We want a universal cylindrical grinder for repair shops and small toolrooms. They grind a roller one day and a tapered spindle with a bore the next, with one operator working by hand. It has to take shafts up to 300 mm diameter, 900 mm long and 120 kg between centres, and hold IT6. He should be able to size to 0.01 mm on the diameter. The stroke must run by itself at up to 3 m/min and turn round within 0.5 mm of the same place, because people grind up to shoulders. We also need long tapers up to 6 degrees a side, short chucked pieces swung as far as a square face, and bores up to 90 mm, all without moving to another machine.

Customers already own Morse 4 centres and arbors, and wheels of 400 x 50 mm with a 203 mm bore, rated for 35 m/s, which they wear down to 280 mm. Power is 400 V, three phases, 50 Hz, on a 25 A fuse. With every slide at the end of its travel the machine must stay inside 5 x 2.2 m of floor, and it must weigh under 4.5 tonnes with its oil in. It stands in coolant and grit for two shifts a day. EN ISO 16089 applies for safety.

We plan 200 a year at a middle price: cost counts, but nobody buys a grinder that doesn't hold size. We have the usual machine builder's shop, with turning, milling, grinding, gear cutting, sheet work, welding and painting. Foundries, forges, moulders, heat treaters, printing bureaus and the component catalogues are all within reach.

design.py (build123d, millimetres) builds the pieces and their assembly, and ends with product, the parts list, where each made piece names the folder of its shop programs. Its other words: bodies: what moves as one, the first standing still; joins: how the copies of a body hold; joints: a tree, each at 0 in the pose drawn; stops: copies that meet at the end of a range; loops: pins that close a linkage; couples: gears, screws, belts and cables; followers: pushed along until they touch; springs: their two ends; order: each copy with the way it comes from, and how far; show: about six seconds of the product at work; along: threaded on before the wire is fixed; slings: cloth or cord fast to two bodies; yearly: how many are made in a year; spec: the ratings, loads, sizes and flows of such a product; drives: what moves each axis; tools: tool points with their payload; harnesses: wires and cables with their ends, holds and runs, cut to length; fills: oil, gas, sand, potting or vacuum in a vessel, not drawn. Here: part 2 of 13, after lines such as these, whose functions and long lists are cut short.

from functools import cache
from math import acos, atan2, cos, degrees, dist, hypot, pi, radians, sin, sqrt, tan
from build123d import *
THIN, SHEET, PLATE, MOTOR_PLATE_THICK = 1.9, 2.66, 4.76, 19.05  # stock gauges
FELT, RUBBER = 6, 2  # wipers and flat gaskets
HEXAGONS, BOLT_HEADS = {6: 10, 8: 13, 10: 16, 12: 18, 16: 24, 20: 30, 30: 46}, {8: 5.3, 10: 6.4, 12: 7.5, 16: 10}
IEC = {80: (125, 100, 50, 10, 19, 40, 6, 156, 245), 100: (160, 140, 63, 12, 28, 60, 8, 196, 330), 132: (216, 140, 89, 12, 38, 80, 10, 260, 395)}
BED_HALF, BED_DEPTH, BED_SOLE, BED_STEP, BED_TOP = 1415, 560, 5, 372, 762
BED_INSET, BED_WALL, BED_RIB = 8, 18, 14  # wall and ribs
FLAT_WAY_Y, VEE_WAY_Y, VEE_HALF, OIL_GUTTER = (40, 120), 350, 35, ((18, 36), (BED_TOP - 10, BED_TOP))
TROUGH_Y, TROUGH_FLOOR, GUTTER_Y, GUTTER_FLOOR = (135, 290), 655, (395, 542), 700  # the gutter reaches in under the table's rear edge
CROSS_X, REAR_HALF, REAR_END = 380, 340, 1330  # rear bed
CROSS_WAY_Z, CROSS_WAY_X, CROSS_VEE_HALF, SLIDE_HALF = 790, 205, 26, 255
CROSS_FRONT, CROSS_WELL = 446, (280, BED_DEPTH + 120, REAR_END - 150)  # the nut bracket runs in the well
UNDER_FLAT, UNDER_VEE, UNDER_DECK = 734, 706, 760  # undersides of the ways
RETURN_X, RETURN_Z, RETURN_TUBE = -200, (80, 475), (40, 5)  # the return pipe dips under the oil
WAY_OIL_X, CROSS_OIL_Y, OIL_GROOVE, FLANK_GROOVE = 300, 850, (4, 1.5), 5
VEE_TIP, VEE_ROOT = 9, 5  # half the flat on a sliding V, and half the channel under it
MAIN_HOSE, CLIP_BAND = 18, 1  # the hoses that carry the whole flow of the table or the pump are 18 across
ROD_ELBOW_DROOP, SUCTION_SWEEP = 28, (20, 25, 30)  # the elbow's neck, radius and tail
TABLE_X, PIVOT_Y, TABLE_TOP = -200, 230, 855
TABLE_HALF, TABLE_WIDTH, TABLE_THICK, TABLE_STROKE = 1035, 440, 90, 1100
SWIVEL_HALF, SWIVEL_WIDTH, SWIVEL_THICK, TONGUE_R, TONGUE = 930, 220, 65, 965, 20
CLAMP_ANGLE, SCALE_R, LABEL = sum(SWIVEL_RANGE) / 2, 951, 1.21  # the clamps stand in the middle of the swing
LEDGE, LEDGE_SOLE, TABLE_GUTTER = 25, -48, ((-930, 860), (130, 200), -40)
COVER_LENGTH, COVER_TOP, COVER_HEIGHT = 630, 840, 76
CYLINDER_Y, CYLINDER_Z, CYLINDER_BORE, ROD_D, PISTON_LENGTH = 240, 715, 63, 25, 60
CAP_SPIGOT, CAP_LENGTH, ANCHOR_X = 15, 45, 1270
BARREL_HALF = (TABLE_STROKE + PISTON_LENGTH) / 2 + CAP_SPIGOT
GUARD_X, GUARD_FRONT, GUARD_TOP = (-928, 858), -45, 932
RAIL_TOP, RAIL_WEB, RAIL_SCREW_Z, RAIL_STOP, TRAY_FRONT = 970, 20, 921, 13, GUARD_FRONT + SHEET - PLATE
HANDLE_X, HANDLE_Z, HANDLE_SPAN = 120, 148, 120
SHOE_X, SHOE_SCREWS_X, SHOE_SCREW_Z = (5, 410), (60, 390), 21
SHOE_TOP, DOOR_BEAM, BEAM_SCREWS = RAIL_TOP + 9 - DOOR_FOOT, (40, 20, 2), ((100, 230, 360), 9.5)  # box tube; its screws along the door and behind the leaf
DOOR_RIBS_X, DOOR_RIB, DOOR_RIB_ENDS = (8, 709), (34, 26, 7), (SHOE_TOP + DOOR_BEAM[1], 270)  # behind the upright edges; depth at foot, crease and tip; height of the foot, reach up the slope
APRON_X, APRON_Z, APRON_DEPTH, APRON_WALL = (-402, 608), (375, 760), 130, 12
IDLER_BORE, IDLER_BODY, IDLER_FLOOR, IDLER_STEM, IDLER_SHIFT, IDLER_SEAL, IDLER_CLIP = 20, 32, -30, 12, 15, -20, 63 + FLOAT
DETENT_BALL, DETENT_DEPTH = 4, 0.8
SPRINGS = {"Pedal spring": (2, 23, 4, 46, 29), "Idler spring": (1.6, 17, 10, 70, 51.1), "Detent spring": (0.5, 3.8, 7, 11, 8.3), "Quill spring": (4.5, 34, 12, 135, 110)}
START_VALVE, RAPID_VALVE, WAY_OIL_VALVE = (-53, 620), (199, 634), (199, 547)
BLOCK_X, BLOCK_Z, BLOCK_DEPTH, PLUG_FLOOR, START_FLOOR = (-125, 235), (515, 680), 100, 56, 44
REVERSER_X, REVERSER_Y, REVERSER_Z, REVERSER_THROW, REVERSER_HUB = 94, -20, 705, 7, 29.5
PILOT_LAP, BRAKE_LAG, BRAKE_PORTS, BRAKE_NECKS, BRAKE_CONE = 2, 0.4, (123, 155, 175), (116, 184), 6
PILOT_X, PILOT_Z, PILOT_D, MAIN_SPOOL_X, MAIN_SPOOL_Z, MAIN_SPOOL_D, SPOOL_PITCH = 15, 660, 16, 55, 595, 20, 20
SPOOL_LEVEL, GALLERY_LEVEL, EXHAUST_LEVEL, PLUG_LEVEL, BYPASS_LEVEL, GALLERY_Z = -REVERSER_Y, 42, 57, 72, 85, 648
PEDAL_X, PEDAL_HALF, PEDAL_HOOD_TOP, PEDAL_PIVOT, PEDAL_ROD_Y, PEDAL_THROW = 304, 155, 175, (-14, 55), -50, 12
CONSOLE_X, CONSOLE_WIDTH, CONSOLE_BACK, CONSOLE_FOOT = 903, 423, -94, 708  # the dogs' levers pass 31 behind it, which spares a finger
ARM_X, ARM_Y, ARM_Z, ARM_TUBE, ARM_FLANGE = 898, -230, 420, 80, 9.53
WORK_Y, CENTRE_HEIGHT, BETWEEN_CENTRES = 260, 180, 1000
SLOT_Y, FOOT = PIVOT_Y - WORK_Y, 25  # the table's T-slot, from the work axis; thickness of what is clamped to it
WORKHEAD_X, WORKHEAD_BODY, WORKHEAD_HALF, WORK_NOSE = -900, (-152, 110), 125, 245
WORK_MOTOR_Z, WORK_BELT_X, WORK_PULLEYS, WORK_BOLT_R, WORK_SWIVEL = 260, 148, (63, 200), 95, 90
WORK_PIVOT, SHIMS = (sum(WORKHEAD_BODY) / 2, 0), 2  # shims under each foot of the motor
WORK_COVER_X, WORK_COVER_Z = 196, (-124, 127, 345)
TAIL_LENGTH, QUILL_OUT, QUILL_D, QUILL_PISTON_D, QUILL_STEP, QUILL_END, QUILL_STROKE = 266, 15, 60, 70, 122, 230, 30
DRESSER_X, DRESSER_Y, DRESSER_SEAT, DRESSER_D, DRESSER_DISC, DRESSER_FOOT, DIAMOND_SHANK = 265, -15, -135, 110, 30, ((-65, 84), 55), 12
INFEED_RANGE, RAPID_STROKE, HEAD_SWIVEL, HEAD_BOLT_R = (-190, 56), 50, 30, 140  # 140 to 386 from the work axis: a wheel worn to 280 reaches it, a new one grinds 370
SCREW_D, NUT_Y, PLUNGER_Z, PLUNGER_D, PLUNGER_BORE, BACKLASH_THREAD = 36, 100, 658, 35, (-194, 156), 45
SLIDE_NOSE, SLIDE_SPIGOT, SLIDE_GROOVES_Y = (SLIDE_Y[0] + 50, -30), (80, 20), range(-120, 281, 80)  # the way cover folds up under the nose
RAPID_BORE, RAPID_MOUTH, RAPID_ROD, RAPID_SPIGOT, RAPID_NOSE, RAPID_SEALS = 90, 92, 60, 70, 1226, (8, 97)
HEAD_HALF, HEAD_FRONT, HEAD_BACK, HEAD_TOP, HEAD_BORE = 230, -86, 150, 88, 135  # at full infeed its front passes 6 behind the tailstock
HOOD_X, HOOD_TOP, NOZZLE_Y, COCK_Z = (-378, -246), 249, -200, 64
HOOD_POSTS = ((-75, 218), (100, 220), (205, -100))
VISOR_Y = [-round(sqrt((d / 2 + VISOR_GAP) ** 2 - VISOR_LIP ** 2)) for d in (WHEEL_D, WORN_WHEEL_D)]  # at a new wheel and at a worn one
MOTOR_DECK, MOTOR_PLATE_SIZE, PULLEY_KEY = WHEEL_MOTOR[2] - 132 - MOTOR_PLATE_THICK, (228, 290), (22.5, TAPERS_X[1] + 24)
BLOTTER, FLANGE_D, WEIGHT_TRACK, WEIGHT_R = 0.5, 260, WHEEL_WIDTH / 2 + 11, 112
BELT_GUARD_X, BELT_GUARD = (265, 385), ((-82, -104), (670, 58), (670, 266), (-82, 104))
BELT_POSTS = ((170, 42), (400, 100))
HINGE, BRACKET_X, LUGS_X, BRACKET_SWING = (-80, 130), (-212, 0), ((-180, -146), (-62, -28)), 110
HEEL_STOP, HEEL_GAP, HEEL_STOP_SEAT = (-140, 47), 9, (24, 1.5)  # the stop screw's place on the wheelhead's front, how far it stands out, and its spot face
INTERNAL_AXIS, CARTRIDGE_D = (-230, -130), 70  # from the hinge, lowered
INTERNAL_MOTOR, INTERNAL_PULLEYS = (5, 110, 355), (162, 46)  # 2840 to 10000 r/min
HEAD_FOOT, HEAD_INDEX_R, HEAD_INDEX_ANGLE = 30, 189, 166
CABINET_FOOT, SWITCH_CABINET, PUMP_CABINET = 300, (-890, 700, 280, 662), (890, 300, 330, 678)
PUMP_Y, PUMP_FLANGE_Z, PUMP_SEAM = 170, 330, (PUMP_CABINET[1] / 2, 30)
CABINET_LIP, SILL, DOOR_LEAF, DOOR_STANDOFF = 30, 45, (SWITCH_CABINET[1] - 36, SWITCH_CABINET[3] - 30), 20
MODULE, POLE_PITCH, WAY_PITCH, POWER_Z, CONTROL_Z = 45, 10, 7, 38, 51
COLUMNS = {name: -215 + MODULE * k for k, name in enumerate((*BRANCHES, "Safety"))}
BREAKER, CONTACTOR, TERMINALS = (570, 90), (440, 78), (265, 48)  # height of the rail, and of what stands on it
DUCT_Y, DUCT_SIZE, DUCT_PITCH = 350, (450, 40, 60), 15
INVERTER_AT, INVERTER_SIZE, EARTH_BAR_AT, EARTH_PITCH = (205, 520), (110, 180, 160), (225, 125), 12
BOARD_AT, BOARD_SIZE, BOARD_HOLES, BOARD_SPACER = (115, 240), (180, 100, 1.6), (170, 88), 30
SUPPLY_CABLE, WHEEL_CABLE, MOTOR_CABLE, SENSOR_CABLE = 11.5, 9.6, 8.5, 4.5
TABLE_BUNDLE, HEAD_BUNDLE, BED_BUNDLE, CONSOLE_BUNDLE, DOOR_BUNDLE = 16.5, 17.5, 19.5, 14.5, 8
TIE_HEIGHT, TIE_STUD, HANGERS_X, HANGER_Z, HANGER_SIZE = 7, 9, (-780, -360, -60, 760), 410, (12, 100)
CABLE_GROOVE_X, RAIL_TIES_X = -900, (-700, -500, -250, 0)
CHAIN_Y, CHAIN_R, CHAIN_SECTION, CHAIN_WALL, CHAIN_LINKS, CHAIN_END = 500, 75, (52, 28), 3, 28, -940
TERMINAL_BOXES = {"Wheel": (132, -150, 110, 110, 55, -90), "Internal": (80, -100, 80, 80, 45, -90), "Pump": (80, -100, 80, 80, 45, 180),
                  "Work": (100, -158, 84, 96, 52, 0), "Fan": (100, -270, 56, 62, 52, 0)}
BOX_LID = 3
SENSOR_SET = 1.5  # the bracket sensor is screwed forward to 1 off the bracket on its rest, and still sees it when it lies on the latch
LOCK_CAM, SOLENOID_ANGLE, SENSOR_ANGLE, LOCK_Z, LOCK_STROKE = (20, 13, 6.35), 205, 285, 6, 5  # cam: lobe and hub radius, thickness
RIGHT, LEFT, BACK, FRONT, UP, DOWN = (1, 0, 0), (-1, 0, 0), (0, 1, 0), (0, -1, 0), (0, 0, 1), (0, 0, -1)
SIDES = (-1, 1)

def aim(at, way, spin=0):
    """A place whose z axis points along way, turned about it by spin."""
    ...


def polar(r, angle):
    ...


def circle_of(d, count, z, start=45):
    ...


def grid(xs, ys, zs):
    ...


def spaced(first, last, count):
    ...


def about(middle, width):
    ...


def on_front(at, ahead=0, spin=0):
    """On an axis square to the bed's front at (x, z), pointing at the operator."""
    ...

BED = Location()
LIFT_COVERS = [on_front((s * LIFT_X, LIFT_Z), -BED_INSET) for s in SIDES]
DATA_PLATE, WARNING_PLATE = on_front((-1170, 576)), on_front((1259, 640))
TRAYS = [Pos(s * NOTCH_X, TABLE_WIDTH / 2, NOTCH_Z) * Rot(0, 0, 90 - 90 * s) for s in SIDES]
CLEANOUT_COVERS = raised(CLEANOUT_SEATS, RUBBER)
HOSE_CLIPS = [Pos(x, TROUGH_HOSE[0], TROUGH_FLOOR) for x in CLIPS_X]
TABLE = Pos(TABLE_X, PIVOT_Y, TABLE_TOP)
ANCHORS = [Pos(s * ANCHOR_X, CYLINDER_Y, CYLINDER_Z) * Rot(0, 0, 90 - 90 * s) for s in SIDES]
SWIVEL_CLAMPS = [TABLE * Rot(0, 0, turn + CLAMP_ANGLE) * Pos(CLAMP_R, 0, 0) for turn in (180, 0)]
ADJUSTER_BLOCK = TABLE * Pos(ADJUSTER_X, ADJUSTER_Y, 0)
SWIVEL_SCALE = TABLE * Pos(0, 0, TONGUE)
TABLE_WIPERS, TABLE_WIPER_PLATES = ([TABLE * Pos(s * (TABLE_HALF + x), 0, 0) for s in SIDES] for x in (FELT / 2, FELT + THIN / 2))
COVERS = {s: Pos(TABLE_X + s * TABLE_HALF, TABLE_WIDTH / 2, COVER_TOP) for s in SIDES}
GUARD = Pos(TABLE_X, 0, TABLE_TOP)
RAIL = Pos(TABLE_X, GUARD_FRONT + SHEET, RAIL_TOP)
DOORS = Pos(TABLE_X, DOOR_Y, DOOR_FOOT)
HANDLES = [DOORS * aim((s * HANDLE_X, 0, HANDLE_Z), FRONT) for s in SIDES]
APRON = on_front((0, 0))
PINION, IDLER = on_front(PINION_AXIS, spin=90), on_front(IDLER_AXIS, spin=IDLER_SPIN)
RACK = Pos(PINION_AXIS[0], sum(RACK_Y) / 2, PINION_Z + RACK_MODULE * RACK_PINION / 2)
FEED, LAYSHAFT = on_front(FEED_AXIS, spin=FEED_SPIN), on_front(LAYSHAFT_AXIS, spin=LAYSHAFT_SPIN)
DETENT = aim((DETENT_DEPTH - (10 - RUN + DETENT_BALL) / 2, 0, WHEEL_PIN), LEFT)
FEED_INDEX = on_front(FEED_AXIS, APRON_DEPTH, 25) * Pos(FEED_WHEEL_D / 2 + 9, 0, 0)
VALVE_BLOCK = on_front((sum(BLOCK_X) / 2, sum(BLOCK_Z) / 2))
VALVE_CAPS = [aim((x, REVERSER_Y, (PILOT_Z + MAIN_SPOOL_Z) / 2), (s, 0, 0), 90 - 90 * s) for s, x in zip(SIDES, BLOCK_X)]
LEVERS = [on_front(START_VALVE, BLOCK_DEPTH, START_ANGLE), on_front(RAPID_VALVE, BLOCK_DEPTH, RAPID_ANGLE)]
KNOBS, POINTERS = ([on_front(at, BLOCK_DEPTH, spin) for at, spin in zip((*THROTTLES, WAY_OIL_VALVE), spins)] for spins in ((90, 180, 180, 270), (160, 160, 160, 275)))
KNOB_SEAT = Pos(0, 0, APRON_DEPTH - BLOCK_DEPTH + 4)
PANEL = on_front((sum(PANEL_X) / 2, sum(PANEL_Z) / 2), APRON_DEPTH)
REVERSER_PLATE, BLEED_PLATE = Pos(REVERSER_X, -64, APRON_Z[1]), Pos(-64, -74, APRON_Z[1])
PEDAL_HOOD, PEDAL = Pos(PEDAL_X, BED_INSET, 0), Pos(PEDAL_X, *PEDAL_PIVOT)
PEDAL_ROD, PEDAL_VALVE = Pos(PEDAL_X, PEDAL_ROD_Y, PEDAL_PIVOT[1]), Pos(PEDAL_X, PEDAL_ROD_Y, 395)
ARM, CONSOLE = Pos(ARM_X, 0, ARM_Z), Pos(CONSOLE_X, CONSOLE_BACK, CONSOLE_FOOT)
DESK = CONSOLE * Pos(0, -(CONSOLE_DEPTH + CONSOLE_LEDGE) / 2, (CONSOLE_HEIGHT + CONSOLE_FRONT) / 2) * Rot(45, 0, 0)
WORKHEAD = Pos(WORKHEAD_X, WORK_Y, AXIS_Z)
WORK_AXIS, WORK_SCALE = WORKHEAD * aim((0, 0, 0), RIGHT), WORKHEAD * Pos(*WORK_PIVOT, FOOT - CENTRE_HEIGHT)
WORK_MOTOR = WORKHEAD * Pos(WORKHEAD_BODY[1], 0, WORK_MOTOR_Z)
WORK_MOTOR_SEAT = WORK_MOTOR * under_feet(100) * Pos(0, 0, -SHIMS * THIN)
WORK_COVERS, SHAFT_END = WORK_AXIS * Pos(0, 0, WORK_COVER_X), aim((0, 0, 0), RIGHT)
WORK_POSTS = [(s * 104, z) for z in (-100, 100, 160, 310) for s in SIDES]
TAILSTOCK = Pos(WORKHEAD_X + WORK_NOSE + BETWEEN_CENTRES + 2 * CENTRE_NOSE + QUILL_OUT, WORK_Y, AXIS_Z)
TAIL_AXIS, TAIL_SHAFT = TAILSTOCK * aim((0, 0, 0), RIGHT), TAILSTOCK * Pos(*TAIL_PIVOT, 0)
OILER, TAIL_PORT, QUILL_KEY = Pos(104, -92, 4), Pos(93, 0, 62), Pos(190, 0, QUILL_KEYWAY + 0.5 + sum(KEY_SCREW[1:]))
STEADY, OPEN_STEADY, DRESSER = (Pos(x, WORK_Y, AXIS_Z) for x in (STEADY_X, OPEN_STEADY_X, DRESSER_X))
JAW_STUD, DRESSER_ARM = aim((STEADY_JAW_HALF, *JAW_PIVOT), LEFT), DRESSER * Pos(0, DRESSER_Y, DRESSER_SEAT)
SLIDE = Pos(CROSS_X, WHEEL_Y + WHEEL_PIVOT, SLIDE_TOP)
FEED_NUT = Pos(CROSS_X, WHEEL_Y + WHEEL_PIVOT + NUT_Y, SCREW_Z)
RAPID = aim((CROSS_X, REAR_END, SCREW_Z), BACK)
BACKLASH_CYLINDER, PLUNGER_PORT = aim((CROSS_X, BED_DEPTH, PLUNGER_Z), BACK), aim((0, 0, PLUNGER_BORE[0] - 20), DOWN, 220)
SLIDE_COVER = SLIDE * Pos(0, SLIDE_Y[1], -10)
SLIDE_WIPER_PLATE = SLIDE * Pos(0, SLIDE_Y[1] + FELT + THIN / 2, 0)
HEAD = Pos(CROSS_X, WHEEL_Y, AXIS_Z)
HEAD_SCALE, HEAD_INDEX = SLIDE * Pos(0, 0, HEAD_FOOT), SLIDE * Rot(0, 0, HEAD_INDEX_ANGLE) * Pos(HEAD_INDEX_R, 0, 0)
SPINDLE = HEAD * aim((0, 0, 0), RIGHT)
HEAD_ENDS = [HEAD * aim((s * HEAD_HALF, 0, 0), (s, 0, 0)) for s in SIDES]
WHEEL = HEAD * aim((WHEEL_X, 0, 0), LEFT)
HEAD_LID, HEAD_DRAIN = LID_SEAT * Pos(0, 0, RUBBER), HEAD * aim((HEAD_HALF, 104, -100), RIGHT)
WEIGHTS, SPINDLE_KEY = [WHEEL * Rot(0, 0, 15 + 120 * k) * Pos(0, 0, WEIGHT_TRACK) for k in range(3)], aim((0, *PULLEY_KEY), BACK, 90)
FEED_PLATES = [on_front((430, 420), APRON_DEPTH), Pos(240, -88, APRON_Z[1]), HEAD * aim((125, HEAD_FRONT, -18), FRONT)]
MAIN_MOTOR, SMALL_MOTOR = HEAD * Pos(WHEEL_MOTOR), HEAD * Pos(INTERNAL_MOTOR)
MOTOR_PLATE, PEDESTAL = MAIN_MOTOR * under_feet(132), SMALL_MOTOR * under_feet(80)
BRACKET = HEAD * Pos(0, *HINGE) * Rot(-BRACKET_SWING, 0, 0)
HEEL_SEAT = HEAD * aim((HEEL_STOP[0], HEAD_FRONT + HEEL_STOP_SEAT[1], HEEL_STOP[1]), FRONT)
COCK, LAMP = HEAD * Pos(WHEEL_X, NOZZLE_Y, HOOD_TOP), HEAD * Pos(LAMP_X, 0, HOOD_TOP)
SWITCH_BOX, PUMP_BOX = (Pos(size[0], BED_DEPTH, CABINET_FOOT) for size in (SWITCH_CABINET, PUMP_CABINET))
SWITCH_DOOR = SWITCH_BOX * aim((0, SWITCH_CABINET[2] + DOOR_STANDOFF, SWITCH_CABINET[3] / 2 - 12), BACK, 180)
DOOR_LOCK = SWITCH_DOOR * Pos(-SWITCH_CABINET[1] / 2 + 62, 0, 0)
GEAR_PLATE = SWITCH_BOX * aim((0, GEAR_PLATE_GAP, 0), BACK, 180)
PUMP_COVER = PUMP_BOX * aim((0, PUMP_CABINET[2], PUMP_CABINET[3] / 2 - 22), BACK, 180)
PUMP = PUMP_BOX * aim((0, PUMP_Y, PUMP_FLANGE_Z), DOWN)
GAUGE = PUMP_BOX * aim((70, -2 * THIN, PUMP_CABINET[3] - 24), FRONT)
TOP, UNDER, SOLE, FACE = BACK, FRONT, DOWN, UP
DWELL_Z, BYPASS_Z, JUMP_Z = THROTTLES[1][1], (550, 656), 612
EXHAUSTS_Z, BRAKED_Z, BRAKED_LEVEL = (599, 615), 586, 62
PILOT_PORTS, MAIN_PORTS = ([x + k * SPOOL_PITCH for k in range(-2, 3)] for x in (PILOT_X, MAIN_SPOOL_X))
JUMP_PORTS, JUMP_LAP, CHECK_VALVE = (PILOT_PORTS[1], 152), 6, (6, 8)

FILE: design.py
DRILLINGS = {
    "pressure": [(UNDER, 8, (MAIN_SPOOL_X, GALLERY_Z, GALLERY_LEVEL), "supply"), (SOLE, 8, (MAIN_SPOOL_X, MAIN_SPOOL_Z, GALLERY_LEVEL)), (RIGHT, 8, (PILOT_X, GALLERY_Z, GALLERY_LEVEL)),
                 (TOP, 6, (PILOT_X, GALLERY_Z, GALLERY_LEVEL)), (SOLE, 6, (PILOT_X, PILOT_Z, EXHAUST_LEVEL)), (TOP, 6, (*WAY_OIL_VALVE, GALLERY_LEVEL)),
                 (UNDER, 6, (110, GALLERY_Z, GALLERY_LEVEL), "backlash")],
    "table right": [(UNDER, 8, (MAIN_PORTS[1], MAIN_SPOOL_Z, SPOOL_LEVEL), "table right"), (SOLE, 6, (MAIN_PORTS[1], BYPASS_Z[0], BYPASS_LEVEL)),
                    (LEFT, 6, (MAIN_PORTS[1], BYPASS_Z[0], BYPASS_LEVEL), "right bleed")],
    "table left": [(UNDER, 8, (MAIN_PORTS[3], MAIN_SPOOL_Z, SPOOL_LEVEL), "table left"), (SOLE, 6, (MAIN_PORTS[3], BYPASS_Z[0], BYPASS_LEVEL)),
                   (TOP, 6, (MAIN_PORTS[3], BYPASS_Z[0], BYPASS_LEVEL), "left bleed"), (LEFT, 6, (MAIN_PORTS[3], BYPASS_Z[1], BYPASS_LEVEL))],
    "bypass through the start plug": [(TOP, 6, (START_VALVE[0], BYPASS_Z[0], BYPASS_LEVEL))],
    "pressure through the start plug": [(LEFT, 6, (PILOT_X, PILOT_Z, EXHAUST_LEVEL)), (TOP, 6, (START_VALVE[0], BYPASS_Z[0], EXHAUST_LEVEL)),
                                        (LEFT, 6, (-30, BYPASS_Z[0], EXHAUST_LEVEL)), (UNDER, 6, (-30, BYPASS_Z[0], EXHAUST_LEVEL), "idler")],
    "exhaust of the stroke to the left, to the pilot": [(SOLE, 8, (MAIN_PORTS[0], EXHAUSTS_Z[0], EXHAUST_LEVEL)), (RIGHT, 8, (MAIN_PORTS[0], EXHAUSTS_Z[0], EXHAUST_LEVEL)),
                                                        (TOP, 8, (BRAKE_PORTS[2], EXHAUSTS_Z[0], EXHAUST_LEVEL)), (SOLE, 8, (BRAKE_PORTS[2], PILOT_Z, EXHAUST_LEVEL))],
    "exhaust of the stroke to the right, to the pilot": [(UNDER, 8, (MAIN_PORTS[4], EXHAUSTS_Z[1], SPOOL_LEVEL)), (LEFT, 8, (BRAKE_PORTS[0], EXHAUSTS_Z[1], SPOOL_LEVEL)),
                                                         (TOP, 8, (BRAKE_PORTS[0], EXHAUSTS_Z[1], SPOOL_LEVEL))],
    "exhaust from the pilot through the throttle and the start plug": [
        (SOLE, 8, (BRAKE_PORTS[1], PILOT_Z, BYPASS_LEVEL)), (TOP, 8, (BRAKE_PORTS[1], BRAKED_Z, BYPASS_LEVEL)), (FACE, 8, (BRAKE_PORTS[1], BRAKED_Z, BRAKED_LEVEL)),
        (RIGHT, 8, (MAIN_PORTS[0], BRAKED_Z, BRAKED_LEVEL)), (FACE, 8, (MAIN_PORTS[0], BRAKED_Z, BRAKED_LEVEL)),
        (TOP, 8, (MAIN_PORTS[0], BRAKED_Z, PLUG_LEVEL)), (LEFT, 8, (MAIN_PORTS[0], GALLERY_Z, PLUG_LEVEL)), (TOP, 8, (START_VALVE[0], MAIN_SPOOL_Z, PLUG_LEVEL)),
        (LEFT, 8, (START_VALVE[0], MAIN_SPOOL_Z, PLUG_LEVEL)), (FACE, 8, (-70, MAIN_SPOOL_Z, GALLERY_LEVEL)), (UNDER, 8, (-70, MAIN_SPOOL_Z, GALLERY_LEVEL), "table return")],
    "left dwell": [(SOLE, 6, (PILOT_PORTS[1], PILOT_Z, GALLERY_LEVEL)), (TOP, 6, (PILOT_PORTS[1], DWELL_Z, GALLERY_LEVEL)), (SOLE, 6, (PILOT_PORTS[1], DWELL_Z, PLUG_LEVEL)),
                   (LEFT, 6, (PILOT_PORTS[1], DWELL_Z, PLUG_LEVEL)), (SOLE, 6, (-112, DWELL_Z, PLUG_LEVEL)), (UNDER, 6, (-112, MAIN_SPOOL_Z, SPOOL_LEVEL))],
    "left jump port, and past the left dwell throttle": [(SOLE, 6, (JUMP_PORTS[0], MAIN_SPOOL_Z, GALLERY_LEVEL)), (LEFT, 6, (PILOT_PORTS[1], DWELL_Z, SPOOL_LEVEL))],
    "right dwell": [(SOLE, 6, (PILOT_PORTS[3], PILOT_Z, PLUG_LEVEL)), (TOP, 6, (PILOT_PORTS[3], DWELL_Z, PLUG_LEVEL)), (RIGHT, 6, (PILOT_PORTS[3], DWELL_Z, PLUG_LEVEL)),
                    (SOLE, 6, (180, DWELL_Z, PLUG_LEVEL)), (RIGHT, 6, (180, DWELL_Z, SPOOL_LEVEL)), (UNDER, 6, (222, MAIN_SPOOL_Z, SPOOL_LEVEL))],
    "right jump port, and past the right dwell throttle": [(RIGHT, 6, (PILOT_PORTS[3], JUMP_Z, PLUG_LEVEL)), (SOLE, 6, (JUMP_PORTS[1], JUMP_Z, PLUG_LEVEL)),
                                                           (UNDER, 6, (JUMP_PORTS[1], JUMP_Z, SPOOL_LEVEL)), (UNDER, 6, (215, JUMP_Z, PLUG_LEVEL))],
    "across the rapid plug": [(RIGHT, 6, (165, RAPID_VALVE[1], PLUG_LEVEL))],
    "advance": [(SOLE, 6, (165, RAPID_VALVE[1], PLUG_LEVEL)), (UNDER, 6, (165, RAPID_VALVE[1], GALLERY_LEVEL), "advance")],
    "retract": [(SOLE, 6, (217, RAPID_VALVE[1], PLUG_LEVEL)), (UNDER, 6, (217, RAPID_VALVE[1], GALLERY_LEVEL), "retract"), (RIGHT, 6, (217, 545, GALLERY_LEVEL), "pedal")],
    "way oil": [(UNDER, 6, (*WAY_OIL_VALVE, PLUG_LEVEL), "way oil")],
    "rapid return": [(RIGHT, 6, (*RAPID_VALVE, BYPASS_LEVEL)), (UNDER, 6, (222, RAPID_VALVE[1], BYPASS_LEVEL), "rapid return")],
}
# Through the sole into the bed: the pilot's exhausts, the rooms at its two ends, the lever's well, the start plug's floor, and the way oil's relief.
# That opens at 0.3 bar and holds 0.4 at the 1.4 l/min that the metering plug's orifice passes at most: the table floats at 0.6
WAY_OIL_RELIEF = (WAY_OIL_VALVE[0], WAY_OIL_VALVE[1] - 16)
BLOCK_DRAINS = [*((x, PILOT_Z, SPOOL_LEVEL) for x in (*PILOT_PORTS[::4], BLOCK_X[0] + 12, BLOCK_X[1] - 12)), (REVERSER_X, PILOT_Z - 6, SPOOL_LEVEL - 9),
                (START_VALVE[0], START_VALVE[1] + 5, START_FLOOR + 1), (*WAY_OIL_RELIEF, PLUG_LEVEL + 2)]
CHECK_VALVES = [APRON * aim(at, way) for at, way in (((-96, DWELL_Z, SPOOL_LEVEL), LEFT), ((200, JUMP_Z, PLUG_LEVEL), RIGHT), ((*WAY_OIL_RELIEF, 12), SOLE))]  # each lets oil pass along its z
PEDAL_DRAINS = [(PEDAL_X, PEDAL_VALVE.position.Z + z, -PEDAL_ROD_Y) for z in (26, 42)]
SPOOL_ENDS = [aim((x, REVERSER_Y, z), (s, 0, 0)) for s, x in zip(SIDES, BLOCK_X) for z in (PILOT_Z, MAIN_SPOOL_Z)]


def mouth_of(way, end):
    """Where a drilling enters the valve block."""
    return APRON * aim([span[w > 0] if w else v for w, v, span in zip(way, end, (BLOCK_X, BLOCK_Z, (0, BLOCK_DEPTH)))], way)


ALL_DRILLINGS = sum(DRILLINGS.values(), [])
BLOCK_PORTS = {port[0]: mouth_of(way, end) for way, _, end, *port in ALL_DRILLINGS if port}
BLIND_MOUTHS = {size: [mouth_of(way, end) for way, d, end, *port in ALL_DRILLINGS if d == size and not port] for size in (6, 8)}
PUMP_INLET, RELIEF = (PUMP * aim((s * 31, -10, 140), (s, 0, 0)) for s in SIDES)
RELIEF_OUTLET, RELIEF_PORTS = aim((20, 14, 42), RIGHT), {"relief": aim((20, -14, 42), RIGHT), "gauge tap": aim((-20, 0, 42), LEFT)}
OIL_FILTER, FILTER_HEAD = RELIEF * RELIEF_OUTLET, (10, 66)
SUCTION_ELBOW, SUCTION_TAIL = PUMP_INLET * Rot(0, 0, -90), aim((SUCTION_SWEEP[1], 0, sum(SUCTION_SWEEP[:2])), RIGHT)
STRAINER = aim((770, BED_DEPTH - BED_INSET, 110), BACK)
PUMP_HOSE_HOLE, SUCTION_HOLE, RAPID_HOSE_HOLE, TROUGH_DRAINS = (963, 490), (770, PUMP_Y + BED_DEPTH + 10), (CROSS_X, 430), ((70, 190), (190, 190), (RETURN_X, CYLINDER_Y))
RETURN_PIPE = Pos(RETURN_X, BED_INSET + BED_WALL + RETURN_TUBE[0] / 2, 0)
RETURN_PORTS = {f"{name} tank": aim((0, RETURN_TUBE[0] / 2, z), BACK) for name, z in zip(("bleed", "table", "rapid", "relief"), spaced(405, 300, 4))}
NIPPLES = {
    "tailstock": TAILSTOCK * TAIL_PORT, "bulkhead out": aim((1230, BED_DEPTH, 620), BACK), "bulkhead in": aim((1230, BED_DEPTH - BED_INSET - BED_WALL, 620), FRONT),
    "rod side": RAPID * aim((0, 65, 37), BACK), "piston side": RAPID * aim((0, 65, 120), BACK),
    "pedal in": PEDAL_VALVE * aim((32, 0, 12.5), RIGHT), "pedal out": PEDAL_VALVE * aim((-32, 0, 19), LEFT),
    "gauge": GAUGE * aim((0, 0, -32), DOWN), "pump": OIL_FILTER * Pos(0, 0, FILTER_HEAD[1]), **{name: RELIEF * place for name, place in RELIEF_PORTS.items()}, **BLOCK_PORTS,
    "idler cylinder": IDLER * aim((0, 0, IDLER_FLOOR - 18), DOWN), **{name: RETURN_PIPE * place for name, place in RETURN_PORTS.items()},
}
ELBOWS = {  # their tails point along x
    "left rod": aim((-ANCHOR_X - 48, CYLINDER_Y, CYLINDER_Z), LEFT, 180 - ROD_ELBOW_DROOP), "right rod": aim((ANCHOR_X + 48, CYLINDER_Y, CYLINDER_Z), RIGHT, 180 + ROD_ELBOW_DROOP),
    "plunger": BACKLASH_CYLINDER * PLUNGER_PORT, "cross way": aim((CROSS_X + CROSS_WAY_X, CROSS_OIL_Y, UNDER_DECK), DOWN, 180),
}
# Each V way is fed in the middle of a flank
WAY_TEES = [aim(at, DOWN) for at in ((WAY_OIL_X, sum(FLAT_WAY_Y) / 2, UNDER_FLAT), (WAY_OIL_X, VEE_WAY_Y - (VEE_HALF + VEE_TIP) / 2, UNDER_VEE),
                                     (CROSS_X - CROSS_WAY_X - (CROSS_VEE_HALF + VEE_TIP) / 2, CROSS_OIL_Y, BED_TOP - BED_WALL))]

# ---------------------------------------------------------------- Electrical places


def on_plate(x, y, z=0, way=FACE, spin=0):
    """z counts from the gear plate's face."""
    return GEAR_PLATE * aim((x, y, SHEET + z), way, spin)


def on_side(side, y, z):
    """Outside a side wall of the switch cabinet."""
    return SWITCH_BOX * aim((side * SWITCH_CABINET[1] / 2, y, z), (side, 0, 0))


def box_places(name):
    """On a motor: its terminal box's foot, lid, gland and terminals."""
    frame, x, _, wide, high, angle = TERMINAL_BOXES[name]
    foot, level = Rot(angle, 0, 0) * Pos(x, 0, IEC[frame][7] / 2), (high + 20 - BOX_LID) / 2
    return foot, foot * Pos(0, 0, high - BOX_LID), foot * aim((0, wide / 2, level), BACK), foot * aim((0, 16 - wide / 2, level), BACK)


SILLS = [SWITCH_BOX * aim((0, SWITCH_CABINET[2] - THIN, z), BACK) for z in (SILL / 2, SWITCH_CABINET[3] - THIN - SILL / 2)]
FILTER_FAN, OUTLET_FILTER, COOLANT_SOCKET = on_side(1, 190, 260), on_side(-1, 170, 560), on_side(1, 130, 100)
RAIL_LENGTHS = (7 * MODULE + 20, 5 * MODULE + 10)
DIN_RAILS, TERMINAL_RAIL = [on_plate(COLUMNS["Coolant"], row[0]) for row in (BREAKER, CONTACTOR)], on_plate(COLUMNS["Pump"], TERMINALS[0])
BREAKERS, CONTACTORS, TERMINAL_BLOCKS = ({name: on_plate(x, row[0]) for name, x in COLUMNS.items()} for row in (BREAKER, CONTACTOR, TERMINALS))
BUSBAR = BREAKERS["Control"] * Pos(0, BREAKER[1] / 2, POWER_Z)
DUCT = on_plate(COLUMNS["Wheel"] - 2.5 * DUCT_PITCH + DUCT_SIZE[0] / 2, DUCT_Y)
INVERTER, EARTH_BAR, BOARD = on_plate(*INVERTER_AT), on_plate(*EARTH_BAR_AT), on_plate(*BOARD_AT, BOARD_SPACER)
INVERTER_PORTS = {name: aim((x, -INVERTER_SIZE[1] / 2, z), UNDER) for name, x, z in (
    ("mains", -15, 24), ("run", -45, CONTROL_Z), ("earth", 35, POWER_Z), ("motor", 10, 95), ("dial", -35, 135), ("keypad", -5, 135))}
EARTH_STUDS = [SWITCH_BOX * Pos(-225, 120, 0), SWITCH_DOOR * aim((240, -130, -THIN), DOWN), SWITCH_BOX * aim((-200, 80, -SHEET), DOWN)]
BED_EARTH, LUG, TOOTHED = SWITCH_BOX * aim((-200, -BED_INSET, -100), BACK), 1, 0.7  # thickness of a ring lug, and of the toothed washer on it
MOTORS = {"Wheel": MAIN_MOTOR, "Internal": SMALL_MOTOR, "Pump": PUMP * SHAFT_END.inverse(), "Work": WORK_MOTOR, "Fan": WORK_MOTOR}
BOX_LIDS, BOX_GLANDS, BOX_TERMINALS = ({name: motor * box_places(name)[k] for name, motor in MOTORS.items()} for k in (1, 2, 3))

CHAIN_FLOOR = BED_TOP + SHEET
CHAIN = Pos(CHAIN_END - TABLE_X, CHAIN_Y, CHAIN_FLOOR)  # its fixed end lies at the middle of the table's stroke
CHAIN_BRACKET = Pos(CHAIN_END, CHAIN_Y, CHAIN_FLOOR + 2 * CHAIN_R + CHAIN_SECTION[1])
CONDUIT_BRACKET, SENSOR_BRACKET = HEAD * Pos(-190, 340, MOTOR_DECK), HEAD * Pos(sum(BRACKET_X) / 2, -20, HEAD_TOP)
COOLANT_INLET, SENSOR_SEAT = CONDUIT_BRACKET * Pos(50, -65, PLATE), SENSOR_BRACKET * aim((0, 0, 132), FRONT)
BRACKET_SENSOR = SENSOR_SEAT * Pos(0, 0, SENSOR_SET)
SOLENOID, FORWARD_SENSOR = (on_front(RAPID_VALVE, BLOCK_DEPTH + PLATE, angle) for angle in (SOLENOID_ANGLE, SENSOR_ANGLE))
LEVER_CAM, LOCK_PLUNGER = SOLENOID * Pos(0, 0, LOCK_Z), SOLENOID * aim((LOCK_CAM[0] + 0.5, 0, LOCK_Z), RIGHT)
DOOR_SWITCHES, DOOR_MAGNETS = ([RAIL * aim((s * 130, y, z), BACK) for s in SIDES] for y, z in ((28, -36), (40, -6)))
GLAND_SEATS = {  # kind, place, and the wall that a locknut draws it against
    "supply": ("Supply gland", SWITCH_BOX * aim((-310, 225, -SHEET), DOWN), SHEET), "table": ("Table gland", SWITCH_BOX * aim((-285, 0, 482), FRONT), THIN),
    "bed": ("Bed gland", SWITCH_BOX * aim((-90, 0, 105), FRONT), THIN), "cabinet": ("Conduit gland", on_side(1, 190, 570), THIN),
    "head": ("Conduit gland", CONDUIT_BRACKET * aim((0, 0, 46), LEFT), PLATE), "pump cabinet": ("Motor gland", PUMP_BOX * aim((-50, THIN, 115), BACK), THIN),
    "console": ("Console gland", Pos(ARM_X, ARM_Y, CONSOLE_FOOT + PLATE), 0),
    **{name: ("Wheel motor gland" if name == "Wheel" else "Motor gland", place, 0) for name, place in BOX_GLANDS.items()},
}
HANGERS = [aim((x, BED_DEPTH - BED_INSET - BED_WALL, HANGER_Z), FRONT) for x in HANGERS_X]
TIES = {  # the piece that a tie mount is screwed into, its place with x along the cables, and their thickness
    "head upper": ("Gear plate", on_plate(-295, 380, spin=-90), HEAD_BUNDLE), "head lower": ("Gear plate", on_plate(-295, 200, spin=-90), HEAD_BUNDLE),
    "head signals": ("Gear plate", on_plate(-60, 90), DOOR_BUNDLE), "table inside": ("Gear plate", on_plate(285, 310, spin=-90), TABLE_BUNDLE),
    "tray end": ("Chain tray", Pos(-1115, CHAIN_Y - 10, CHAIN_FLOOR), TABLE_BUNDLE), "chain foot": ("Chain tray", CHAIN * Pos(-50, 0, 0), TABLE_BUNDLE),
    "chain head": ("Chain bracket", CHAIN_BRACKET * aim((-50, 0, 0), DOWN), TABLE_BUNDLE),
    **{f"rail {k}": ("Door rail", RAIL * aim((x, 18, -58), DOWN), DOOR_BUNDLE) for k, x in enumerate(RAIL_TIES_X, 1)},
    "deck": ("Wheelhead housing", HEAD * aim((-60, 235, MOTOR_DECK), UP, -90), 13), "head top": ("Wheelhead housing", HEAD * aim((-200, 90, HEAD_TOP), UP, -90), DOOR_BUNDLE),
    "motor plate": ("Motor plate", MOTOR_PLATE * aim((-70, MOTOR_PLATE_SIZE[1] / 2, -MOTOR_PLATE_THICK / 2), BACK), WHEEL_CABLE),
    "table end": ("Right way cover", COVERS[1] * aim((50, 160, 0), UP, 30), 11),  # below the wheelhead's sole, and short of the inner cover
    **{f"hanger {k}": ("Cable hanger", place * Pos(0, 0, HANGER_SIZE[1]), BED_BUNDLE) for k, place in enumerate(HANGERS, 1)},
    "door earth": ("Gear plate", on_plate(270, 175, spin=45), 4), "bleed": ("Bed", aim((BLOCK_X[0] - 45, 0, 545), FRONT, -90), 4),
}
TIE_CARRIERS = {"Bed": BED, "Right way cover": COVERS[1], "Gear plate": GEAR_PLATE, "Chain tray": BED, "Chain bracket": CHAIN_BRACKET, "Door rail": RAIL, "Wheelhead housing": HEAD, "Motor plate": MOTOR_PLATE}
CABLE_GROOVE = (about(CABLE_GROOVE_X, 13), (20 - PIVOT_Y, TABLE_GUTTER[1][0] + 15), -13)  # across the lower table, for the door switches

# ---------------------------------------------------------------- Screws

SCREW_NAMES = {"ISO4762": "Cap screw", "ISO7380": "Button screw", "ISO4017": "Bolt", "ISO4026": "Set screw"}


class Screws:
    """The screws of one fastening. seats: under their heads, in the coordinates of the piece at `on`;
    way: from tip to head; grip: what they pass before their thread; sink: depth of the counterbore."""

    places, all = {}, []

    def __init__(self, kind, on, way, seats, grip, sink=0):
        standard, size = kind.split(" M")
        self.d, self.length = map(int, size.split("x"))
        self.grip, self.sink = grip, sink
        self.local = [aim(seat, way) for seat in seats]
        self.placed = [frame * seat for frame in (on if isinstance(on, list) else [on]) for seat in self.local]
        earlier = Screws.places.setdefault(kind, [])
        self.names = [f"{SCREW_NAMES[standard]} M{size}-{len(earlier) + k + 1}" for k in range(len(self.placed))]
        earlier += self.placed
        Screws.all.append(self)

    def seen_from(self, place):
        return self.local if place is None else [place.inverse() * seat for seat in self.placed]


def foot_holes(frame, z):
    across, along, first = IEC[frame][:3]
    return grid((-first, -first - along), about(0, across), [z - frame])


LIFT_SCREWS = Screws("ISO7380 M6x12", LIFT_COVERS, UP, [(0, 47, THIN)], THIN)
DATA_SCREWS = Screws("ISO7380 M3x6", DATA_PLATE, UP, grid(about(0, 213), about(0, 173), [LABEL]), LABEL)
WARNING_SCREWS = Screws("ISO7380 M3x6", WARNING_PLATE, UP, grid(about(0, 114), about(0, 78), [LABEL]), LABEL)
FEED_PLATE_SCREWS, HEAD_PLATE_SCREWS = (Screws("ISO7380 M3x6", plates, UP, grid(about(0, 68), [0], [LABEL]), LABEL) for plates in (FEED_PLATES[:2], FEED_PLATES[2]))
TRAY_SCREWS = Screws("ISO7380 M8x16", TRAYS, UP, grid([24], (-185, -85, 85, 185), [SHEET]), SHEET)
CLEANOUT_SCREWS, HAND_HOLE_SCREWS = (Screws("ISO4762 M8x20", place, UP, grid((-140, 0, 140), about(0, 110), [PLATE]), PLATE + RUBBER) for place in CLEANOUT_COVERS)
RETURN_SCREWS = Screws("ISO4762 M8x35", BED, FRONT, grid([RETURN_X], [0], (432, 462)), BED_INSET + BED_WALL)
CLIP_SCREWS = Screws("ISO7380 M5x10", HOSE_CLIPS, UP, [(0, 16, CLIP_BAND)], CLIP_BAND)
ANCHOR_SCREWS = Screws("ISO4762 M10x30", ANCHORS, UP, grid([-22], about(0, 56), [TROUGH_FLOOR - CYLINDER_Z + 16]), 16)
CAP_SCREWS = Screws("ISO4762 M10x30", TABLE, UP, grid(about(0, 2 * BARREL_HALF + CAP_LENGTH), about(CYLINDER_Y - PIVOT_Y, 64), [14 - TABLE_THICK]), 14, TABLE_THICK - 14)
RACK_SCREWS = Screws("ISO4762 M6x20", RACK, FRONT, grid(spaced(-720, 330, 6), [-4], [14]), 10, 7)
SWIVEL_CLAMP_SCREWS = Screws("ISO4762 M12x45", SWIVEL_CLAMPS, UP, [(0, 0, FOOT)], FOOT, 10)
ADJUSTER_SCREWS = Screws("ISO4762 M8x35", ADJUSTER_BLOCK, UP, grid(about(0, 50), [0], [23]), 23, 9)
SCALE_SCREWS = Screws("ISO7380 M3x6", SWIVEL_SCALE, UP, grid([SWIVEL_HALF + 8], about(0, 116), [LABEL]), LABEL)
COVER_SCREWS = {s: Screws("ISO7380 M6x12", COVERS[s], UP, grid([s * 13], (-160, 0, 160), [0]), SHEET) for s in SIDES}
COVER_STOPS = {s: Screws("ISO4762 M6x12", COVERS[s], BACK, [(s * (COVER_LENGTH - 200), TABLE_WIDTH / 2 + 4, -40)], 0) for s in SIDES}
COVER_NUTS = {s: COVER_STOPS[s].local[0] * Pos(0, 0, -4) for s in SIDES}
TABLE_WIPER_SCREWS = [Screws("ISO7380 M5x16", place, (s, 0, 0), grid([s * THIN / 2], spaced(-175, 145, 4), [-72]), THIN + FELT) for s, place in zip(SIDES, TABLE_WIPER_PLATES)]
GUARD_SCREWS = Screws("ISO7380 M6x12", GUARD, FRONT, grid(spaced(-872, 808, 6), [-PLATE], [-7]), PLATE)
RAIL_SCREWS = Screws("ISO7380 M6x12", GUARD, FRONT, grid(spaced(-905, 835, 11), [TRAY_FRONT], [RAIL_SCREW_Z - TABLE_TOP]), PLATE)
RAIL_STOPS = Screws("ISO4762 M6x12", RAIL, FRONT, grid((GUARD_X[0] + RAIL_STOP, 0, GUARD_X[1] - RAIL_STOP), [RAIL_WEB], [-6]), 0)
SHOE_SCREWS = {s: Screws("ISO7380 M8x16", DOORS, FRONT, grid([s * x for x in SHOE_SCREWS_X], [0], [SHOE_SCREW_Z]), THIN) for s in SIDES}
DOOR_BEAM_SCREWS = {s: Screws("ISO4762 M8x35", DOORS, UP, grid([s * x for x in BEAM_SCREWS[0]], [THIN + BEAM_SCREWS[1]], DOOR_RIB_ENDS[:1]), DOOR_BEAM[1]) for s in SIDES}
HANDLE_SCREWS = {s: Screws("ISO7380 M8x16", place, DOWN, grid(about(0, HANDLE_SPAN), [0], [-THIN]), THIN) for s, place in zip(SIDES, HANDLES)}

APRON_SCREWS = Screws("ISO4762 M10x30", APRON, UP, grid((-106, 280), (494,), [14]) + grid((284,), (656,), [14]) + grid((APRON_X[0] + 24, APRON_X[1] - 24), [APRON_Z[1] - 30], [14]), 14, APRON_DEPTH - 14)
SLEEVE_SCREWS = Screws("ISO4762 M6x12", PINION, UP, circle_of(62, 3, 3, 60), 3, 7)
IDLER_SCREWS = Screws("ISO7380 M5x16", IDLER, UP, circle_of(43, 3, 8, 0), 8)
DETENT_SCREW = Screws("ISO4026 M6x8", FEED * DETENT, UP, [(0, 0, DETENT_BALL / 2 + SPRINGS["Detent spring"][4] + 8)], 0)
BLOCK_SCREWS = Screws("ISO4762 M10x30", VALVE_BLOCK, UP, grid((-145, 80), [-68], [14]) + grid((-145, 84), [34], [14]), 14, BLOCK_DEPTH - 14)
RETAINER_SCREWS = Screws("ISO4762 M6x12", VALVE_BLOCK, UP, grid((-168, 40, 110), about(0, 140), [BLOCK_DEPTH + PLATE]), PLATE)
VALVE_CAP_SCREWS = Screws("ISO4762 M6x20", VALVE_CAPS, UP, grid(about(0, 24), [-10], [9.53]), 9.53)
KNOB_SCREWS = Screws("ISO4026 M6x8", [place * KNOB_SEAT for place in LEVERS + POINTERS], LEFT, [(-13, 0, 8)], 0)
PANEL_SCREWS = Screws("ISO7380 M5x10", PANEL, UP, grid((-214, 0, 214), about(0, 169), [THIN]), THIN)
REVERSER_PLATE_SCREWS = Screws("ISO7380 M4x8", REVERSER_PLATE, UP, grid(about(0, 128), (-46, 20), [THIN]), THIN)
BLEED_PLATE_SCREWS = Screws("ISO7380 M4x8", BLEED_PLATE, UP, grid(about(0, 70), about(0, 76), [THIN]), THIN)
INDEX_SCREWS = Screws("ISO4762 M6x20", FEED_INDEX, UP, [(0, 0, 11)], 11, 25)
PEDAL_HOOD_SCREWS = Screws("ISO4762 M8x20", PEDAL_HOOD, FRONT, grid(about(0, 200), [-8], [125]), 8)
AXLE_SCREW = Screws("ISO4026 M6x8", PEDAL, BACK, [(PEDAL_HALF - 7, 13, 0)], 0)
PEDAL_VALVE_SCREWS = Screws("ISO4762 M8x35", PEDAL_VALVE, FRONT, grid(about(0, 44), [-PEDAL_ROD_Y - 23], [35]), 23, 50)
PEDAL_CAP_SCREWS = Screws("ISO4762 M6x12", PEDAL_VALVE, UP, grid(about(0, 44), [0], [70 + PLATE]), PLATE)
ARM_SCREWS = Screws("ISO4762 M10x30", ARM, FRONT, grid(about(0, 112), [-ARM_FLANGE], about(0, 64)), ARM_FLANGE)
DESK_SCREWS = Screws("ISO7380 M4x8", DESK, UP, grid((-186, 0, 186), about(0, 246), [THIN]), THIN)

TABLE_BOLTS = {name: Screws("ISO4762 M12x45", place, UP, grid(xs, [SLOT_Y], [FOOT - CENTRE_HEIGHT]), FOOT, sink)
               for name, place, xs, sink in (("tailstock", TAILSTOCK, (-20, 240), 0), ("steady", STEADY, [38], 3), ("open steady", OPEN_STEADY, [58], 3), ("dresser", DRESSER, [70], 0))}
BASE_SCREWS = Screws("ISO4762 M12x30", WORKHEAD, UP, grid((-160, 215), [SLOT_Y], [10 - CENTRE_HEIGHT]), 10, FOOT - 10)
T_NUTS = [seat * Pos(0, 0, -s.grip) for s in (BASE_SCREWS, *TABLE_BOLTS.values()) for seat in s.placed]
WORK_SWIVEL_BOLTS = Screws("ISO4017 M12x50", WORKHEAD, DOWN, grid(WORK_PIVOT[:1], about(0, 2 * WORK_BOLT_R), [10 - CENTRE_HEIGHT]), 35)
WORK_SCALE_SCREWS = Screws("ISO7380 M3x6", WORK_SCALE, UP, [(*polar(191, angle), LABEL) for angle in (-35, 0, 35)], LABEL)
WORK_SLEEVE_SCREWS = Screws("ISO4762 M8x20", WORK_AXIS, UP, circle_of(116, 4, WORKHEAD_BODY[1] + 4), 4, 8)
WORK_CAP_SCREWS = Screws("ISO4762 M6x20", WORK_AXIS, DOWN, circle_of(108, 4, WORKHEAD_BODY[0] - 8), 8)
SPINDLE_LOCK = Screws("ISO4762 M8x20", WORK_AXIS, BACK, [(0, 41, WORKHEAD_BODY[0] - 16)], 0)
DRIVE_PLATE_SCREWS = Screws("ISO4762 M8x35", WORK_AXIS, UP, circle_of(132, 4, 213), 23, 27)
WORK_MOTOR_SCREWS = Screws("ISO4017 M10x25", WORK_MOTOR, UP, foot_holes(100, 12), 12)
WORK_SEAT_SCREWS = Screws("ISO4762 M8x20", WORK_MOTOR_SEAT, UP, grid(about(0, 74), about(0, 196), [-12]), MOTOR_PLATE_THICK - 12, 12)
WORK_PLATE_SCREWS = Screws("ISO7380 M8x16", WORK_AXIS, UP, grid(about(0, 150), about(0, 190), [WORKHEAD_BODY[1] + PLATE]), PLATE)
WORK_COVER_SCREWS = Screws("ISO7380 M6x12", WORK_AXIS, UP, [(*at, WORK_COVER_X) for at in WORK_POSTS], THIN)
WORK_PULLEY_SCREW = Screws("ISO4026 M6x8", WORK_MOTOR, UP, [(12, 0, 25)], 0)
TAIL_CAP_SCREWS = Screws("ISO4762 M6x16", TAIL_AXIS, UP, [(*at, TAIL_LENGTH + 5) for at in ((33, -58), (20, 45), (-28, 44), (-94, -36))], 5, 7)
DIAMOND_SCREW = Screws("ISO4762 M6x16", DRESSER_ARM, UP, [(0, -47, DIAMOND_SHANK / 2 + 16 - DRESSER_SEAT)], 0)

NUT_BRACKET_SCREWS = Screws("ISO4762 M12x45", SLIDE, UP, grid(about(0, 60), about(NUT_Y, 48), [-52]), 25, 52)
HALF_NUT_SCREWS = Screws("ISO4762 M8x35", FEED_NUT, DOWN, grid(about(0, 66), about(0, 50), [12]), 23, 9)
RAPID_SCREWS = Screws("ISO4762 M12x45", RAPID, UP, circle_of(164, 4, 25), 25)
RAPID_CAP_SCREWS = Screws("ISO4762 M8x20", RAPID, UP, circle_of(112, 6, 118, 0), 8, 12)
THRUST_CAP_SCREWS = Screws("ISO4762 M4x16", RAPID, DOWN, circle_of(50.5, 6, RAPID_NOSE - REAR_END - 7, 0), 7)
SLIDE_COVER_SCREWS = Screws("ISO7380 M6x12", SLIDE_COVER, UP, grid((-200, 0, 200), [-12], [SHEET]), SHEET)
SLIDE_WIPER_SCREWS = Screws("ISO7380 M5x16", SLIDE_WIPER_PLATE, BACK, grid(spaced(-225, 225, 4), [THIN / 2], [-42]), THIN + FELT)
CONCERTINA_SCREWS = Screws("ISO7380 M5x16", SLIDE, FRONT, grid(spaced(-225, 225, 4), [SLIDE_NOSE[0] - FELT - THIN], [-42]), THIN + FELT)
CONCERTINA_FOOT_SCREWS = Screws("ISO7380 M5x10", BED, FRONT, grid(spaced(CROSS_X - 150, CROSS_X + 150, 3), [CROSS_FRONT - THIN], [CROSS_WAY_Z - 10]), THIN)
HEAD_SWIVEL_BOLTS = Screws("ISO4017 M16x80", SLIDE * Rot(0, 0, -90), DOWN, grid([0], about(0, 2 * HEAD_BOLT_R), [-28]), 58)
HEAD_SCALE_SCREWS = Screws("ISO7380 M3x6", HEAD_SCALE, UP, [(*polar(163, angle), LABEL) for angle in about(HEAD_INDEX_ANGLE, 2 * HEAD_SWIVEL + 4)], LABEL)
HEAD_INDEX_SCREW = Screws("ISO4762 M6x20", HEAD_INDEX, UP, [(0, 0, INDEX_SCREWS.grip)], INDEX_SCREWS.grip, INDEX_SCREWS.sink)
HEAD_CAP_SCREWS = Screws("ISO4762 M6x16", HEAD_ENDS, UP, circle_of(150, 6, 5, 0), 5, 7)
FLANGE_SCREWS = Screws("ISO4762 M10x30", WHEEL, UP, circle_of(170, 6, WEIGHT_TRACK), 16)
WEIGHT_SCREWS = Screws("ISO4026 M6x8", WEIGHTS, UP, [(WEIGHT_R, 0, 8)], 0)
HEAD_LID_SCREWS = Screws("ISO4762 M6x16", HEAD_LID, UP, grid(about(0, 110), about(0, 160), [PLATE]), PLATE + RUBBER)
HOOD_SCREWS = Screws("ISO4762 M10x30", SPINDLE, DOWN, [(y, z, HOOD_X[1] - PLATE) for y, z in ((120, 55), (120, -90), (10, -135))], PLATE)
HOOD_COVER_SCREWS = Screws("ISO4762 M8x20", SPINDLE, DOWN, [(*at, HOOD_X[0]) for at in HOOD_POSTS], PLATE)
VISOR_SCREWS = Screws("ISO7380 M8x16", SPINDLE, BACK, grid(about(VISOR_Y[0] + 34, 24), [HOOD_TOP], about(sum(HOOD_X) / 2, 84)), PLATE)
MOTOR_PLATE_SCREWS = Screws("ISO4762 M12x30", MOTOR_PLATE, UP, grid(about(0, 192), about(0, 220), [-10]), MOTOR_PLATE_THICK - 10)
MAIN_MOTOR_SCREWS = Screws("ISO4017 M10x25", MAIN_MOTOR, UP, foot_holes(132, 12), 12)
MAIN_PULLEY_SCREW = Screws("ISO4026 M6x8", MAIN_MOTOR, UP, [(76, 0, 30)], 0)
BELT_PLATE_SCREWS = Screws("ISO7380 M8x16", SPINDLE, UP, [(y, z, BELT_GUARD_X[0] + PLATE) for y, z in ((120, 62), (120, -35), (-64, -74))], PLATE)
BELT_COVER_SCREWS = Screws("ISO7380 M8x16", SPINDLE, UP, [(*at, BELT_GUARD_X[1]) for at in BELT_POSTS], THIN)
PEDESTAL_SCREWS = Screws("ISO4762 M10x30", PEDESTAL, UP, grid(about(0, 70), (-76, 24), [HEAD_TOP - INTERNAL_MOTOR[2] + 80 + 16]), 16)
SMALL_MOTOR_SCREWS = Screws("ISO4017 M8x25", SMALL_MOTOR, UP, foot_holes(80, 12), 12)
SMALL_PULLEY_SCREW = Screws("ISO4026 M6x8", SMALL_MOTOR, UP, [(30, 0, 20)], 0)
CARTRIDGE_SCREWS = Screws("ISO4762 M10x50", BRACKET, FRONT, grid(spaced(BRACKET_X[0] + 35, BRACKET_X[1] - 35, 3), [INTERNAL_AXIS[0] - 30], [INTERNAL_AXIS[1] - 47]), 31.5, 19)
CARTRIDGE_STOPS = Screws("ISO4026 M8x25", BRACKET, DOWN, grid(about(sum(BRACKET_X) / 2, 116), [INTERNAL_AXIS[0] + 12], [INTERNAL_AXIS[1] - 59.1]), 0)
HINGE_CLAMP = Screws("ISO4762 M10x30", BRACKET, UP, [(BRACKET_X[0] + 16, 0, 43)], 7)  # locks the lowered bracket on its pin
HEEL_SCREW = Screws("ISO4017 M8x25", HEEL_SEAT, UP, [(0, 0, HEEL_GAP + HEEL_STOP_SEAT[1] - BOLT_HEADS[8])], 0)  # a sixth of a turn shifts the internal spindle 0.6 in height; a nut locks it
LAMP_SCREWS = Screws("ISO7380 M5x10", LAMP, UP, circle_of(56, 4, 5.5), 5.5)

SWITCH_BOX_SCREWS = Screws("ISO7380 M8x16", SWITCH_BOX, BACK, grid(about(0, 560), [THIN], (110, 350)), THIN)
PUMP_BOX_SCREWS = Screws("ISO7380 M8x16", PUMP_BOX, BACK, grid(about(0, 200), [THIN], (110, 350)), THIN)
PUMP_COVER_SCREWS = Screws("ISO7380 M4x8", PUMP_COVER, UP, grid(about(0, 264), (-280, 0, 280), [THIN]), THIN)
PUMP_BRACKET_SCREWS = Screws("ISO4762 M10x30", PUMP_BOX, BACK, grid(about(0, 130), [THIN + 14], (256, 296)), THIN + 14)
PUMP_MOTOR_SCREWS = Screws("ISO4017 M10x25", PUMP, DOWN, circle_of(165, 4, -10), 10)
PUMP_SCREWS = Screws("ISO4762 M8x20", PUMP, UP, circle_of(82.6, 2, 96, 0), 10)
COUPLING_SCREW = Screws("ISO4026 M6x8", PUMP, BACK, [(0, 20, 24)], 0)
GEAR_PLATE_SCREWS = Screws("ISO7380 M6x12", GEAR_PLATE, UP, grid(about(0, 580), (85, 615), [SHEET]), SHEET)
LOCK_SCREW = Screws("ISO7380 M5x10", DOOR_LOCK, DOWN, [(0, 0, -26)], 4)
DIN_RAIL_SCREWS = [Screws("ISO7380 M4x8", rails, UP, grid(about(0, length - 20), [0], [1]), 1) for rails, length in zip((DIN_RAILS, TERMINAL_RAIL), RAIL_LENGTHS)]
DUCT_SCREWS = Screws("ISO7380 M4x8", DUCT, UP, grid((-200, 0, 200), [0], [2]), 2)
INVERTER_SCREWS = Screws("ISO7380 M5x10", INVERTER, UP, grid(about(0, 90), about(0, 200), [4]), 4)
